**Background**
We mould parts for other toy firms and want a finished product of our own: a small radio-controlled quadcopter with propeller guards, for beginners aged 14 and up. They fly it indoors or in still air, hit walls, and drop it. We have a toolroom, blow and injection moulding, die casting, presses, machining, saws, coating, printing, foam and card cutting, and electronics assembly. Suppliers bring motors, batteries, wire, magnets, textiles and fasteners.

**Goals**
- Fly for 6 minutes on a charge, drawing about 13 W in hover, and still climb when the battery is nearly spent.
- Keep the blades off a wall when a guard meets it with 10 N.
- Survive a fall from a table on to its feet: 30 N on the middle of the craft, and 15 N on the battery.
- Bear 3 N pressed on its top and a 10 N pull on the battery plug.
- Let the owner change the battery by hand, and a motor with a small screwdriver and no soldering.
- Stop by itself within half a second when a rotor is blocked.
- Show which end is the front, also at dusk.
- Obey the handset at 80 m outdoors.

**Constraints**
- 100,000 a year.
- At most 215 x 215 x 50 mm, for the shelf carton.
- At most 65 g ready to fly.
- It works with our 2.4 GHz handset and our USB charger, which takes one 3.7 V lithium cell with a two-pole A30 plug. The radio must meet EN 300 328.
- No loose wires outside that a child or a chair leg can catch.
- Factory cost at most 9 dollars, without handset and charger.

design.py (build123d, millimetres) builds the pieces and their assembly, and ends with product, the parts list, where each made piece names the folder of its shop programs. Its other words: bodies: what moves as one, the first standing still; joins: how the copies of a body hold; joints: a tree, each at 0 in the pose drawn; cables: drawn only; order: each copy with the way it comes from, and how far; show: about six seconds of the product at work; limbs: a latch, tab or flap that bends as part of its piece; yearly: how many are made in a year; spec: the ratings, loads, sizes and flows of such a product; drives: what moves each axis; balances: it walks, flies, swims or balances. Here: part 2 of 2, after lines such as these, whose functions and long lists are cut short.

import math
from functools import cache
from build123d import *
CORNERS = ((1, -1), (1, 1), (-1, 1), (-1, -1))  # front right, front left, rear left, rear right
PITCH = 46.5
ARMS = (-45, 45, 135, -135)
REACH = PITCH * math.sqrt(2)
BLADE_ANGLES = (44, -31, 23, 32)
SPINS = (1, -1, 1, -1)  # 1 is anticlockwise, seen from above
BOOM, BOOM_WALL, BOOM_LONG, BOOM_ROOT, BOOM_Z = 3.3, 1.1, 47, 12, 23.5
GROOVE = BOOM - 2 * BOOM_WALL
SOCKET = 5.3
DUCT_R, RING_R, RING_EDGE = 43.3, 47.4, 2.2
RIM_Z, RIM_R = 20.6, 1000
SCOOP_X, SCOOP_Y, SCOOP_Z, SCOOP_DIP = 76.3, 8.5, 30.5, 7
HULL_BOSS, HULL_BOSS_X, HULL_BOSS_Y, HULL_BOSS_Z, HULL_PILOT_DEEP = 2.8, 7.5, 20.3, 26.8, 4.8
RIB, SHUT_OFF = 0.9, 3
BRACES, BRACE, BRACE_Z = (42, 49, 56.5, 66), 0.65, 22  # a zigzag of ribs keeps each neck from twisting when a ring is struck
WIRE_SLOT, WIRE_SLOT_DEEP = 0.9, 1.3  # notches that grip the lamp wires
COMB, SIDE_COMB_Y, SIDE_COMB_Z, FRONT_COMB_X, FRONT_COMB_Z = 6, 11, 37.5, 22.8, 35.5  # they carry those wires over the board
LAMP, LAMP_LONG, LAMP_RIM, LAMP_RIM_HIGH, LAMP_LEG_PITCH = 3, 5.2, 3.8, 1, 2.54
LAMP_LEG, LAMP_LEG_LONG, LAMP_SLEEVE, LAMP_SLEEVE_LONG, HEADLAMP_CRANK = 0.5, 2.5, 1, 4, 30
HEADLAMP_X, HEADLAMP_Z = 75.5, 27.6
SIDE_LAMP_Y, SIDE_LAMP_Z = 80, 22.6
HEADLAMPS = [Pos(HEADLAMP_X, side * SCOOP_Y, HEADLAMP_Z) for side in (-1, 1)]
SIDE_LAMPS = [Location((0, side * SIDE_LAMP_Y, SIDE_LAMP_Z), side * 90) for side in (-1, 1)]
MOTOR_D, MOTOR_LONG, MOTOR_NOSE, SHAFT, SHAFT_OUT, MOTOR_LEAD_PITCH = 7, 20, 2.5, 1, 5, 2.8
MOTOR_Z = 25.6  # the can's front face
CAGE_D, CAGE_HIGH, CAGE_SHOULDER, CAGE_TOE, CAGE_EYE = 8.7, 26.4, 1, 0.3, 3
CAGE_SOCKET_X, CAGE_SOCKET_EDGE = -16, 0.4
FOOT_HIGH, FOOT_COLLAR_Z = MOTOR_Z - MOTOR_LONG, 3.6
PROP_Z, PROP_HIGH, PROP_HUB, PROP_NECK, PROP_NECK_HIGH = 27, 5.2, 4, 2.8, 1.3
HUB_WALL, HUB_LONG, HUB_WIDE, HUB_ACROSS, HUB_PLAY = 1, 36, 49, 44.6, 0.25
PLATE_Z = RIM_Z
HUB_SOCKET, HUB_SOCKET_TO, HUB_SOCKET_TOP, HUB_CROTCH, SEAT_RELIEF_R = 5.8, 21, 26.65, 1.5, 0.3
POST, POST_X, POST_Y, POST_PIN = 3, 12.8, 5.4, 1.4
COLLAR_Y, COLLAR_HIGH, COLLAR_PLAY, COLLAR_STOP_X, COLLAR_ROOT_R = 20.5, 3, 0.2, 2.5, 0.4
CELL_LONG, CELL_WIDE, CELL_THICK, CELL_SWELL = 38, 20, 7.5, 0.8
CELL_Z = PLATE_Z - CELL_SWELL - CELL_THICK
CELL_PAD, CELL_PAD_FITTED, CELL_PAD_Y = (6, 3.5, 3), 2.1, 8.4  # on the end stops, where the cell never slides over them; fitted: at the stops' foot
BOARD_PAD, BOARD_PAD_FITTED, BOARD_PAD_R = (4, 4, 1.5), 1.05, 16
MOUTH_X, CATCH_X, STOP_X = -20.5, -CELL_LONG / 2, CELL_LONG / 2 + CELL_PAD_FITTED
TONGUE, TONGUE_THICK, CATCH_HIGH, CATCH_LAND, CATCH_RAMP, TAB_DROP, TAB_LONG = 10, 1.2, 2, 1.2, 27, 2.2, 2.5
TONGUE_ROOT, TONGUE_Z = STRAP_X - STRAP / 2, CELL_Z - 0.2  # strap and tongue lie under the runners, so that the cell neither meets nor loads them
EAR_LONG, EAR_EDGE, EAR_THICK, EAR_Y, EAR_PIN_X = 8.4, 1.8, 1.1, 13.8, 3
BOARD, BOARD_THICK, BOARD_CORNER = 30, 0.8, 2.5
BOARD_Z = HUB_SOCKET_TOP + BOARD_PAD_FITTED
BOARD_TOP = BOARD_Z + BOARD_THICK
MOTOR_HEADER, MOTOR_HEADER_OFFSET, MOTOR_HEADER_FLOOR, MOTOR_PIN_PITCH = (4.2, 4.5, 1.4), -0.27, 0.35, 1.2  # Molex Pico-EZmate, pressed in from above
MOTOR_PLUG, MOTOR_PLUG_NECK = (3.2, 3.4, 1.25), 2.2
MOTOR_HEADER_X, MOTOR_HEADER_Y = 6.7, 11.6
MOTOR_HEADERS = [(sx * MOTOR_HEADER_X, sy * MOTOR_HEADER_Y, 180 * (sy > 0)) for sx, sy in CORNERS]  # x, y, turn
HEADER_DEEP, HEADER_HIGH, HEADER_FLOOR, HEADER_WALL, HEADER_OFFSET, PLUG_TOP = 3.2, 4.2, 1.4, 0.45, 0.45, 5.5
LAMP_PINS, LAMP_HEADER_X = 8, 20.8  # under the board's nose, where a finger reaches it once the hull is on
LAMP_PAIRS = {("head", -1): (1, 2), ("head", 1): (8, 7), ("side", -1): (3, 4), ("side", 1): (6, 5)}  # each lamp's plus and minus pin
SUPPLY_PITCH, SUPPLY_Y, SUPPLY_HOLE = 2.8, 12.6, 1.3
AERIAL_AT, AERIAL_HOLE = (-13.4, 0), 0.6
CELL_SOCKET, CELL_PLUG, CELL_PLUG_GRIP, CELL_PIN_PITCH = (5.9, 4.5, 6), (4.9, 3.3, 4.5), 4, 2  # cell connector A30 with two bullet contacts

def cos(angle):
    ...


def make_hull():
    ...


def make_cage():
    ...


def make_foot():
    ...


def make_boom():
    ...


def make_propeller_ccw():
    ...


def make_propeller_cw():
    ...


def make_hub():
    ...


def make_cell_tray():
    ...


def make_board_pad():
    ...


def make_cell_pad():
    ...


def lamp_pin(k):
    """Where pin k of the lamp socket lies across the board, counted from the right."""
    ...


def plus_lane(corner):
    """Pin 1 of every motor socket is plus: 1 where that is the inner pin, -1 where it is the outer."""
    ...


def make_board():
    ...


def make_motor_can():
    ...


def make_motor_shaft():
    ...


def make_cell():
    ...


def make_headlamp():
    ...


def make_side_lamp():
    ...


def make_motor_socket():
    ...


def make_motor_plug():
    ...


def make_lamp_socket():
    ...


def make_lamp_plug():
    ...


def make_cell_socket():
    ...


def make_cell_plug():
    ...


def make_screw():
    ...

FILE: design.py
if __name__ == "__main__":
    arms = [Rot(0, 0, arm) * Pos(REACH, 0, 0) for arm in ARMS]
    props = [Location((sx * PITCH, sy * PITCH, PROP_Z), angle) for (sx, sy), angle in zip(CORNERS, BLADE_ANGLES)]
    motor_headers = [Location((x, y, BOARD_TOP), turn) for x, y, turn in MOTOR_HEADERS]
    over = Rot(180, 0, 0)
    lamp_header = Location((LAMP_HEADER_X, 0, BOARD_Z), 90) * over
    cage, foot, boom, can, shaft = make_cage(), make_foot(), make_boom(), make_motor_can(), make_motor_shaft()
    ccw, cw, screw, headlamp = make_propeller_ccw(), make_propeller_cw(), make_screw(), make_headlamp()
    assembly = Compound(children=[
        Location() * make_hub(),  # Hub-1
        Location() * make_hull(),  # Hull-1
        Location() * make_cell_tray(),  # Cell tray-1
        *[Rot(0, 0, arm) * Pos(BOOM_ROOT, 0, BOOM_Z) * boom for arm in ARMS],  # Boom
        *[place * cage for place in arms[:2]],  # Red cage
        *[place * cage for place in arms[2:]],  # Black cage
        *[place * foot for place in arms],  # Foot
        *[place * Pos(0, 0, MOTOR_Z) * can for place in arms],  # Motor can
        *[place * Pos(0, 0, MOTOR_Z) * shaft for place in arms],  # Motor shaft
        props[0] * ccw,  # Red propeller CCW-1
        props[1] * cw,  # Red propeller CW-1
        props[2] * ccw,  # Black propeller CCW-1
        props[3] * cw,  # Black propeller CW-1
        *[Pos(0, side * EAR_Y, PLATE_Z - EAR_THICK) * over * screw for side in (1, -1)],  # Hub screw
        Pos(0, 0, BOARD_Z) * make_board(),  # Flight board-1
        *[Rot(0, 0, arm) * Pos(BOARD_PAD_R, 0, BOARD_Z - BOARD_PAD[2]) * make_board_pad() for arm in ARMS],  # Board pad
        *[Pos(side * POST_X, side * POST_Y, BOARD_TOP) * screw for side in (1, -1)],  # Board screw
        *[place * make_motor_socket() for place in motor_headers],  # Motor socket
        *[place * make_motor_plug() for place in motor_headers],  # Motor plug
        lamp_header * make_lamp_socket(),  # Lamp socket-1
        lamp_header * make_lamp_plug(),  # Lamp plug-1
        *[place * Rot(roll, 0, 0) * headlamp for place, roll in zip(HEADLAMPS, (180, 0))],  # Headlamp LED
        *[place * make_side_lamp() for place in SIDE_LAMPS],  # Side LED
        *[Pos(sx * HULL_BOSS_X, sy * HULL_BOSS_Y, HULL_BOSS_Z - HUB_WALL) * over * screw for sx, sy in CORNERS],  # Hull screw
        *[Pos(STOP_X, side * CELL_PAD_Y, CELL_Z) * Rot(0, SHUT_OFF - 90, 0) * Pos(CELL_THICK / 2, 0, 0) * make_cell_pad() for side in (1, -1)],  # Cell pad
        Pos(0, 0, CELL_Z) * make_cell(),  # Cell-1
        Pos(0, COLLAR_Y, PLATE_Z) * make_cell_socket(),  # Cell socket-1
        Pos(0, COLLAR_Y, PLATE_Z) * make_cell_plug(),  # Cell plug-1
    ])


# ---------------------------------------------------------------- wiring

MOTOR_WIRE, LAMP_WIRE, CELL_WIRE, AERIAL_WIRE = 0.6, 0.5, 1.3, 0.6
BEND_R = 2


def cable(d, finish, points):
    return {"d": d, "finish": f"{finish} pvc", "through": [["frame", [round(v, 2) for v in at], [round(v, 2) for v in way]] for at, way in points]}


def motor_lead(corner, lane, finish):
    """From the brush cap round into the cage's groove, under its socket, along the boom's groove, under the hub's plate and up through its window to the plug."""
    (sx, sy), gap, root, k = corner, lane * GROOVE / 4, lane * MOTOR_LEAD_PITCH / 2, math.sqrt(0.5)

    def along(r, z, aside=gap):
        return (r - aside) * k, (r + aside) * k, z

    cap, duct, mouth, pin = FOOT_HIGH + 0.4, REACH - (CAGE_D + MOTOR_WIRE) / 2, REACH + CAGE_SOCKET_X, MOTOR_HEADER_X - lane * MOTOR_PIN_PITCH / 2
    under_socket, under_plate, plug_z = BOOM_Z - (SOCKET + MOTOR_WIRE) / 2 - 0.05, PLATE_Z - MOTOR_WIRE / 2 - 0.1, BOARD_TOP + MOTOR_HEADER_FLOOR + MOTOR_PLUG[2] / 2
    up, down, inward, rise, plug_y = (0, 0, 1), (0, 0, -1), (-k, -k, 0), BOARD / 2 + 1.4, MOTOR_HEADER_Y - MOTOR_HEADER_OFFSET + MOTOR_HEADER[1] / 2
    points = [(along(REACH, cap, root), down), (along(REACH, cap - 1.2, root), down), (along((REACH + duct) / 2, cap - 3.4, 1.5 * gap), inward), (along(duct, cap - 1.2), up),
              (along(duct, under_socket - BEND_R), up), (along(duct - BEND_R, under_socket), inward), (along(mouth + 0.3, under_socket), inward), (along(mouth - 5, BOOM_Z), inward),
              (along(HUB_SOCKET_TO + 6.5, BOOM_Z), inward), (along(HUB_SOCKET_TO + 0.5, under_plate), inward), ((12.4, 14.2 + gap, under_plate), (-1, 0, 0)),
              ((pin + BEND_R, rise - 0.8 + gap, under_plate), (-1, 0.5, 0)), ((pin, rise, under_plate + BEND_R), up), ((pin, rise, plug_z - BEND_R), up),
              ((pin, rise - BEND_R, plug_z), (0, -1, 0)), ((pin, plug_y, plug_z), (0, -1, 0))]
    return cable(MOTOR_WIRE, finish, [((sx * x, sy * y, z), (sx * u, sy * v, w)) for (x, y, z), (u, v, w) in points])


def from_lamp_plug(pin):
    """Down out of the lamp plug, round, and up in front of the board's nose."""
    y, z = lamp_pin(pin), BOARD_Z - PLUG_TOP
    return [((LAMP_HEADER_X, y, z), (0, 0, -1)), ((LAMP_HEADER_X + BEND_R, y, z - BEND_R), (1, 0, 0)), ((LAMP_HEADER_X + 2 * BEND_R + 0.5, y, z + 0.5), (0, 0, 1))]


def headlamp_lead(side, lane, finish):
    """From the plug, over an arch of slack that lets it be pulled, and through the notches of the nose's braces to the lamp."""
    slot, notch, ahead, leg = side * WIRE_SLOT / 4, BRACE_Z + WIRE_SLOT_DEEP - (2 - lane) * LAMP_WIRE / 2, (1, 0, 0), HEADLAMP_Z + lane * LAMP_LEG_PITCH / 2
    sleeve = (HEADLAMP_X - LAMP_LEG_LONG - LAMP_SLEEVE_LONG * cos(HEADLAMP_CRANK), side * (SCOOP_Y - LAMP_SLEEVE_LONG * cos(90 - HEADLAMP_CRANK)), leg)
    return cable(LAMP_WIRE, finish, [*from_lamp_plug(LAMP_PAIRS["head", side][lane < 0]), ((30, side * (2.6 + lane / 2), BOARD_TOP + 3), ahead), ((BRACES[0] + 1, slot, notch), ahead),
                                     ((BRACES[2] + 4.5, slot, notch), ahead), (sleeve, (cos(HEADLAMP_CRANK), side * cos(90 - HEADLAMP_CRANK), 0))])


def side_lamp_lead(side, lane, finish):
    """From the plug, through a loop of slack and the combs under the canopy, and through the notches of a side neck's braces to the lamp."""
    slot, out, top = lane * WIRE_SLOT / 4, (0, side, 0), WIRE_SLOT_DEEP - LAMP_WIRE / 2
    front = (FRONT_COMB_X, side * WIRE_SLOT / 4, FRONT_COMB_Z + top - (lane < 0) * LAMP_WIRE)
    return cable(LAMP_WIRE, finish, [*from_lamp_plug(LAMP_PAIRS["side", side][lane < 0]), ((31, side * (1 + lane / 2), BOARD_TOP + 3.5), (0, 0, 1)), (front, (-1, 0, 0)),
                                     ((8, side * (2 + slot), SIDE_COMB_Z + top), (-1, side * 0.3, 0)), ((slot, side * SIDE_COMB_Y, SIDE_COMB_Z + top), out),
                                     ((slot, side * COLLAR_Y, BOARD_TOP + 1.8), (0, side, -0.5)), ((slot, side * (BRACES[0] + 1), BRACE_Z + top), out), ((slot, side * (BRACES[2] + 4.5), BRACE_Z + top), out),
                                     ((0, side * (SIDE_LAMP_Y - LAMP_LEG_LONG - LAMP_SLEEVE_LONG), SIDE_LAMP_Z + lane * LAMP_LEG_PITCH / 2), out)])


def cell_lead(lane, finish):
    """From the cell's rear end, round the tray, up into its plug."""
    x, z, tail, grip = lane * CELL_PIN_PITCH / 2, CELL_Z + CELL_THICK / 2 - lane * 0.7, -CELL_LONG / 2, PLATE_Z - CELL_PLUG_GRIP
    return cable(CELL_WIRE, finish, [((tail, 6, z), (-1, 0, 0)), ((tail - 4.4, 10.4, z), (0, 1, 0)), ((tail, 14.8, z - 0.3), (1, 0.1, -0.15)),
                                     ((-5, COLLAR_Y - 1, grip - 4.8 - lane * 0.7), (1, 0.4, 0)), ((x, COLLAR_Y, grip), (0, 0, 1))])


def supply_lead(lane, finish):
    """From the cell socket over to its hole in the board."""
    x, hole, span = lane * CELL_PIN_PITCH / 2, lane * SUPPLY_PITCH / 2, 2.9 * CELL_WIRE
    return cable(CELL_WIRE, finish, [((x, COLLAR_Y, PLATE_Z + CELL_SOCKET[2]), (0, 0, 1)), (((x + hole) / 2, SUPPLY_Y + span, BOARD_TOP + span), (0, -1, 0)),
                                     ((hole, SUPPLY_Y, BOARD_TOP), (0, 0, -1))])


def aerial():
    """A quarter-wave wire in the canopy's tail."""
    x, y = AERIAL_AT
    return cable(AERIAL_WIRE, "clear", [((x, y, BOARD_TOP), (0, 0, 1)), ((x - 5, y, BOARD_TOP + 5), (-1, 0, 0)), ((x - 28, y, BOARD_TOP + 5), (-1, 0, 0))])


ROTORS = ("front right rotor", "front left rotor", "rear left rotor", "rear right rotor")
PROPS = ("Red propeller CCW-1", "Red propeller CW-1", "Black propeller CCW-1", "Black propeller CW-1")
CAGES = ("Red cage-1", "Red cage-2", "Black cage-1", "Black cage-2")
LEAD_COLOURS = {1: ("white", "black"), -1: ("red", "blue")}  # plus on pin 1, minus on pin 2
MOTOR = "coreless motor 7 x 20, shaft 1, 3.7 V, 48000 rpm, with thin-wall leads 28 AWG, 0.6 x 90, ready plugged"
FOUR, TWO = (1, 2, 3, 4), (1, 2)


def copies(name, numbers):
    return [f"{name}-{n}" for n in numbers]


def outward(n):
    return [CORNERS[n - 1][0] * math.sqrt(0.5), CORNERS[n - 1][1] * math.sqrt(0.5), 0]


def turns(*revolutions):
    return {name: 360 * n * spin for name, n, spin in zip(ROTORS, revolutions, SPINS)}


product = {
    "name": "Toy quadcopter with guard rings",
    "yearly": 100000,
    "pieces": {
        "Hull": {"folder": "hull", "material": "PP", "finish": "#2b2d33 plastic"},
        "Hub": {"folder": "hub", "material": "ABS", "finish": "black plastic"},
        "Cell tray": {"folder": "cell_tray", "material": "ABS", "finish": "black plastic"},
        "Boom": {"folder": "boom", "material": "aluminium 6061-T6", "finish": "black anodised"},
        "Red cage": {"folder": "cage", "material": "PA6", "finish": "#d0243c plastic"},
        "Black cage": {"folder": "cage", "material": "PA6", "finish": "black plastic"},
        "Foot": {"folder": "foot", "material": "PA6", "finish": "black plastic"},
        "Red propeller CCW": {"folder": "propeller_ccw", "material": "PA6", "finish": "#f0485c plastic"},
        "Red propeller CW": {"folder": "propeller_cw", "material": "PA6", "finish": "#f0485c plastic"},
        "Black propeller CCW": {"folder": "propeller_ccw", "material": "PA6", "finish": "#2b2d33 plastic"},
        "Black propeller CW": {"folder": "propeller_cw", "material": "PA6", "finish": "#2b2d33 plastic"},
        "Flight board": {"folder": "flight_board", "material": "FR4", "finish": "green"},
        "Board pad": {"folder": "board_pad", "material": "foam", "finish": "dark grey foam"},
        "Cell pad": {"folder": "cell_pad", "material": "foam", "finish": "dark grey foam"},
        "Motor can": {"bought": MOTOR, "material": "steel, nickel plated", "finish": "nickel", "grams": 3.3},
        "Motor shaft": {"bought": MOTOR, "material": "stainless steel", "finish": "steel", "grams": 0.18},
        "Cell": {"bought": "lithium polymer pouch cell 752036, 3.7 V, 380 mAh, 30C, 38 long with protection board and thermistor", "material": "foil pouch, lithium polymer", "finish": "silver foil", "grams": 10},  # both lie under its wrap
        "Cell plug": {"bought": "polarised cell plug A30, 2 bullet contacts, 15 A", "material": "nylon", "finish": "white plastic", "grams": 0.15},
        "Cell socket": {"bought": "polarised cell socket A30 with flange, 2 bullet contacts, 15 A", "material": "nylon", "finish": "white plastic", "grams": 0.2},
        "Motor socket": {"bought": "board socket Pico-EZmate 78171-0002, 2 pins, 1.2 mm pitch, 3 A", "material": "nylon", "finish": "white plastic", "grams": 0.04},
        "Motor plug": {"bought": "plug Pico-EZmate 78172-0002, 2 pins, 1.2 mm pitch, 3 A on 28 AWG", "material": "nylon", "finish": "black plastic", "grams": 0.03},
        "Lamp socket": {"bought": "board socket PicoBlade 53047-0810, 8 pins, 1.25 mm pitch, 1 A", "material": "nylon", "finish": "white plastic", "grams": 0.15},
        "Lamp plug": {"bought": "plug PicoBlade 51021-0800, 8 pins, 1.25 mm pitch, 1 A", "material": "nylon", "finish": "white plastic", "grams": 0.13},
        "Headlamp LED": {"bought": "3 mm LED, blue, 3 V 10 mA, legs cranked, wired and sleeved", "material": "epoxy", "finish": "#a9a4ff plastic", "grams": 0.08},
        "Side LED": {"bought": "3 mm LED, red, 2 V 10 mA, legs wired and sleeved", "material": "epoxy", "finish": "#ff5060 plastic", "grams": 0.08},
        "Hub screw": {"bought": "TAPPING 1.4x5"},
        "Board screw": {"bought": "TAPPING 1.4x5"},
        "Hull screw": {"bought": "TAPPING 1.4x5"},
    },
    "bodies": {"frame": ["Hub-1"], **{name: [f"Motor shaft-{n}", prop] for n, name, prop in zip(FOUR, ROTORS, PROPS)}},
    "joins": [
        *[[f"Boom-{n}", "Hub-1", "press"] for n in FOUR],
        *[[f"Boom-{n}", cage, "press"] for n, cage in zip(FOUR, CAGES)],
        *[[f"Motor can-{n}", cage, "press"] for n, cage in zip(FOUR, CAGES)],
        *[[f"Foot-{n}", cage, "snap"] for n, cage in zip(FOUR, CAGES)],
        *[[f"Motor shaft-{n}", prop, "press"] for n, prop in zip(FOUR, PROPS)],
        *[[pad, "Flight board-1", "glue"] for pad in copies("Board pad", FOUR)],  # self-adhesive
        *[[pad, "Cell tray-1", "glue"] for pad in copies("Cell pad", TWO)],  # self-adhesive
        *[[socket, "Flight board-1", "solder"] for socket in [*copies("Motor socket", FOUR), "Lamp socket-1"]],
        *[[f"Motor plug-{n}", f"Motor socket-{n}", "press"] for n in FOUR],  # the plug's own friction latch
        ["Lamp plug-1", "Lamp socket-1", "press"],  # the plug's own friction latch
        *[[led, "Hull-1", "snap"] for led in copies("Headlamp LED", TWO) + copies("Side LED", TWO)],
        ["Cell plug-1", "Cell socket-1", "press"],  # its spring contacts hold it, and it is pulled by hand
        ["Cell-1", "Cell tray-1", "snap"],
    ],
    "joints": [{"name": name, "type": "hinge", "on": "frame", "moves": name, "at": [sx * PITCH, sy * PITCH, MOTOR_Z], "axis": [0, 0, 1]} for name, (sx, sy) in zip(ROTORS, CORNERS)],
    # Direct drive at 0.71 mN m/A, 1.4 A rated and 2.8 A stalled. Hover: 14.5 g a rotor at 18,200 rpm, 0.69 mN m and 1.0 A.
    # Full throttle on a 3.7 V cell, less 0.07 ohm in the supply and 0.1 ohm in each motor's way: 18 g at 20,300 rpm, 0.86 mN m and 1.3 A.
    "drives": [{"joint": name, "by": [f"Motor can-{n}", f"Motor shaft-{n}"], "rated": 0.0009, "peak": 0.0019, "speed": 126000} for n, name in zip(FOUR, ROTORS)],
    "limbs": [{"name": "cell catch", "of": "Cell tray-1", "box": [[2 * CATCH_X, -TONGUE / 2 - 0.5, CELL_Z - 2 * TAB_DROP], [TONGUE_ROOT, TONGUE / 2 + 0.5, CELL_Z + 2 * CATCH_HIGH]],
               "at": [TONGUE_ROOT, 0, TONGUE_Z - TONGUE_THICK / 2], "axis": [0, -1, 0], "range": [0, 7.5]}],
    "balances": True,
    # VBAT 3.7 V, 3.7 A in hover, 5.3 A at full throttle and 11.2 A at most: cell (11.4 A) with its protection, plug and socket (15 A), 22 AWG leads, J1 on the board. Pulling the plug cuts everything; there is no stop button.
    # +3V0 40 mA: regulator U4 from VBAT, for controller U1, gyro U2 and radio U3, whose aerial is the wire at J8.
    # Motors 1 to 4, 2.8 A each at most: from VBAT through sockets J2 to J5 (3 A, all with plus on pin 1) and the leads in the booms, switched to ground by Q1 to Q4 (5 A), with flywheel diodes D1 to D4.
    # Between pulses the controller reads each motor's back EMF through the dividers R31 to R38: 1.4 V in hover, none when stalled. From that, the cell's voltage and the pulse width its firmware
    # works out the mean current, and holds it to 1.4 A. It ramps the throttle, cuts all four when a driven motor shows under 0.4 V for 0.2 s (a blocked rotor) or the craft is upset,
    # and lands the craft when the signal is lost or the cell runs low
    # Lamps, 10 mA each: from VBAT through R41 to R44 and socket J6, switched to ground by Q5.
    "cables": [
        *[motor_lead(corner, pole * plus_lane(corner), finish) for corner, spin in zip(CORNERS, SPINS) for pole, finish in zip((1, -1), LEAD_COLOURS[spin])],
        *[lead(side, lane, finish) for lead in (headlamp_lead, side_lamp_lead) for side in (-1, 1) for lane, finish in ((1, "red"), (-1, "black"))],
        *[lead(lane, finish) for lead in (cell_lead, supply_lead) for lane, finish in ((1, "red"), (-1, "black"))],
        aerial(),
    ],
    "order": [
        {"put": ["Hub-1"]},
        *[step for n, cage in zip(FOUR, CAGES) for step in (
            {"put": [f"Boom-{n}"], "from": outward(n), "travel": 15},
            {"put": [cage], "from": outward(n), "travel": 15})],
        {"put": copies("Motor can", FOUR) + copies("Motor shaft", FOUR), "from": [0, 0, -1], "travel": 35},  # each plug goes up through its window; the leads are pressed into the open grooves
        {"put": copies("Foot", FOUR), "from": [0, 0, -1], "travel": 10},
        {"group": "tray", "steps": [
            {"put": ["Cell tray-1"]},
            {"put": copies("Cell pad", TWO), "from": [-1, 0, 0], "travel": 45}]},
        {"put": ["@tray"], "from": [0, 0, -1], "travel": 15},
        {"put": copies("Hub screw", TWO), "from": [0, 0, -1], "travel": 15},
        {"group": "board", "steps": [
            {"put": ["Flight board-1"]},
            {"put": copies("Motor socket", FOUR), "from": [0, 0, 1], "travel": 8},
            {"put": ["Lamp socket-1", *copies("Board pad", FOUR)], "from": [0, 0, -1], "travel": 8}]},
        {"put": ["@board"], "from": [0, 0, 1], "travel": 15},
        {"put": ["Cell socket-1"], "from": [0, 0, 1], "travel": 15},  # it hangs on the board's supply leads
        {"put": copies("Board screw", TWO), "from": [0, 0, 1], "travel": 12},
        {"put": copies("Motor plug", FOUR), "from": [0, 0, 1], "travel": 4},
        {"group": "hull", "steps": [
            {"put": ["Hull-1"]},
            {"put": copies("Headlamp LED", TWO) + copies("Side LED", TWO), "from": [0, 0, -1], "travel": 12}]},  # the tested harness, plug on; its wires are pressed into the notches
        {"put": ["@hull"], "from": [0, 0, 1], "travel": 30},
        {"put": copies("Hull screw", FOUR), "from": [0, 0, -1], "travel": 20},
        {"put": ["Lamp plug-1"], "from": [0, 0, -1], "travel": 12},  # it hangs out of the open nose
        {"put": list(PROPS), "from": [0, 0, 1], "travel": 15},  # pressed on with the feet on the bench
        {"put": ["Cell-1"], "from": [-1, 0, 0], "travel": 55},
        {"put": ["Cell plug-1"], "from": [0, 0, -1], "travel": 12},
    ],
    "show": [
        {"light": True, "seconds": 0.5},
        {"move": turns(2, 2, 2, 2), "seconds": 1.5},  # spin up
        {"move": turns(6, 6, 6, 6), "seconds": 1.5, "steady": True},  # climb
        {"move": turns(9, 9, 11, 11), "seconds": 1.5, "steady": True},  # forward: the rear pair runs faster
        {"move": turns(14, 12, 16, 14), "seconds": 1.5, "steady": True},  # yaw: one diagonal runs faster
    ],
    "spec": {
        "size": [195, 190, 45],
        "grams": 58,
        "volts": 3.7,
        "watts": 13.7,
        "run_hours": 0.1,
        "loads": [*[{"on": f"Motor can-{n}", "newtons": 0.25, "way": [0, 0, 1]} for n in FOUR],  # full thrust
                  {"on": "Cell-1", "newtons": 15, "way": [0, 0, -1]},  # a fall from a table on to its feet, at 150 g
                  {"on": "Hub-1", "newtons": 30, "way": [0, 0, -1], "at": [0, 0, HUB_SOCKET_TOP]},  # the same fall, with all that the hub carries
                  {"on": "Hull-1", "newtons": 3, "way": [0, 0, -1], "at": [0, 0, 43.8]},
                  {"on": "Hull-1", "newtons": 10, "way": [-v for v in outward(1)], "at": [PITCH + RING_R * cos(45), -PITCH - RING_R * cos(45), RIM_Z]},  # a ring meets a wall at 18 g
                  {"on": "Cell socket-1", "newtons": 10, "way": [0, 0, -1]}],  # the cell is unplugged
    },
}
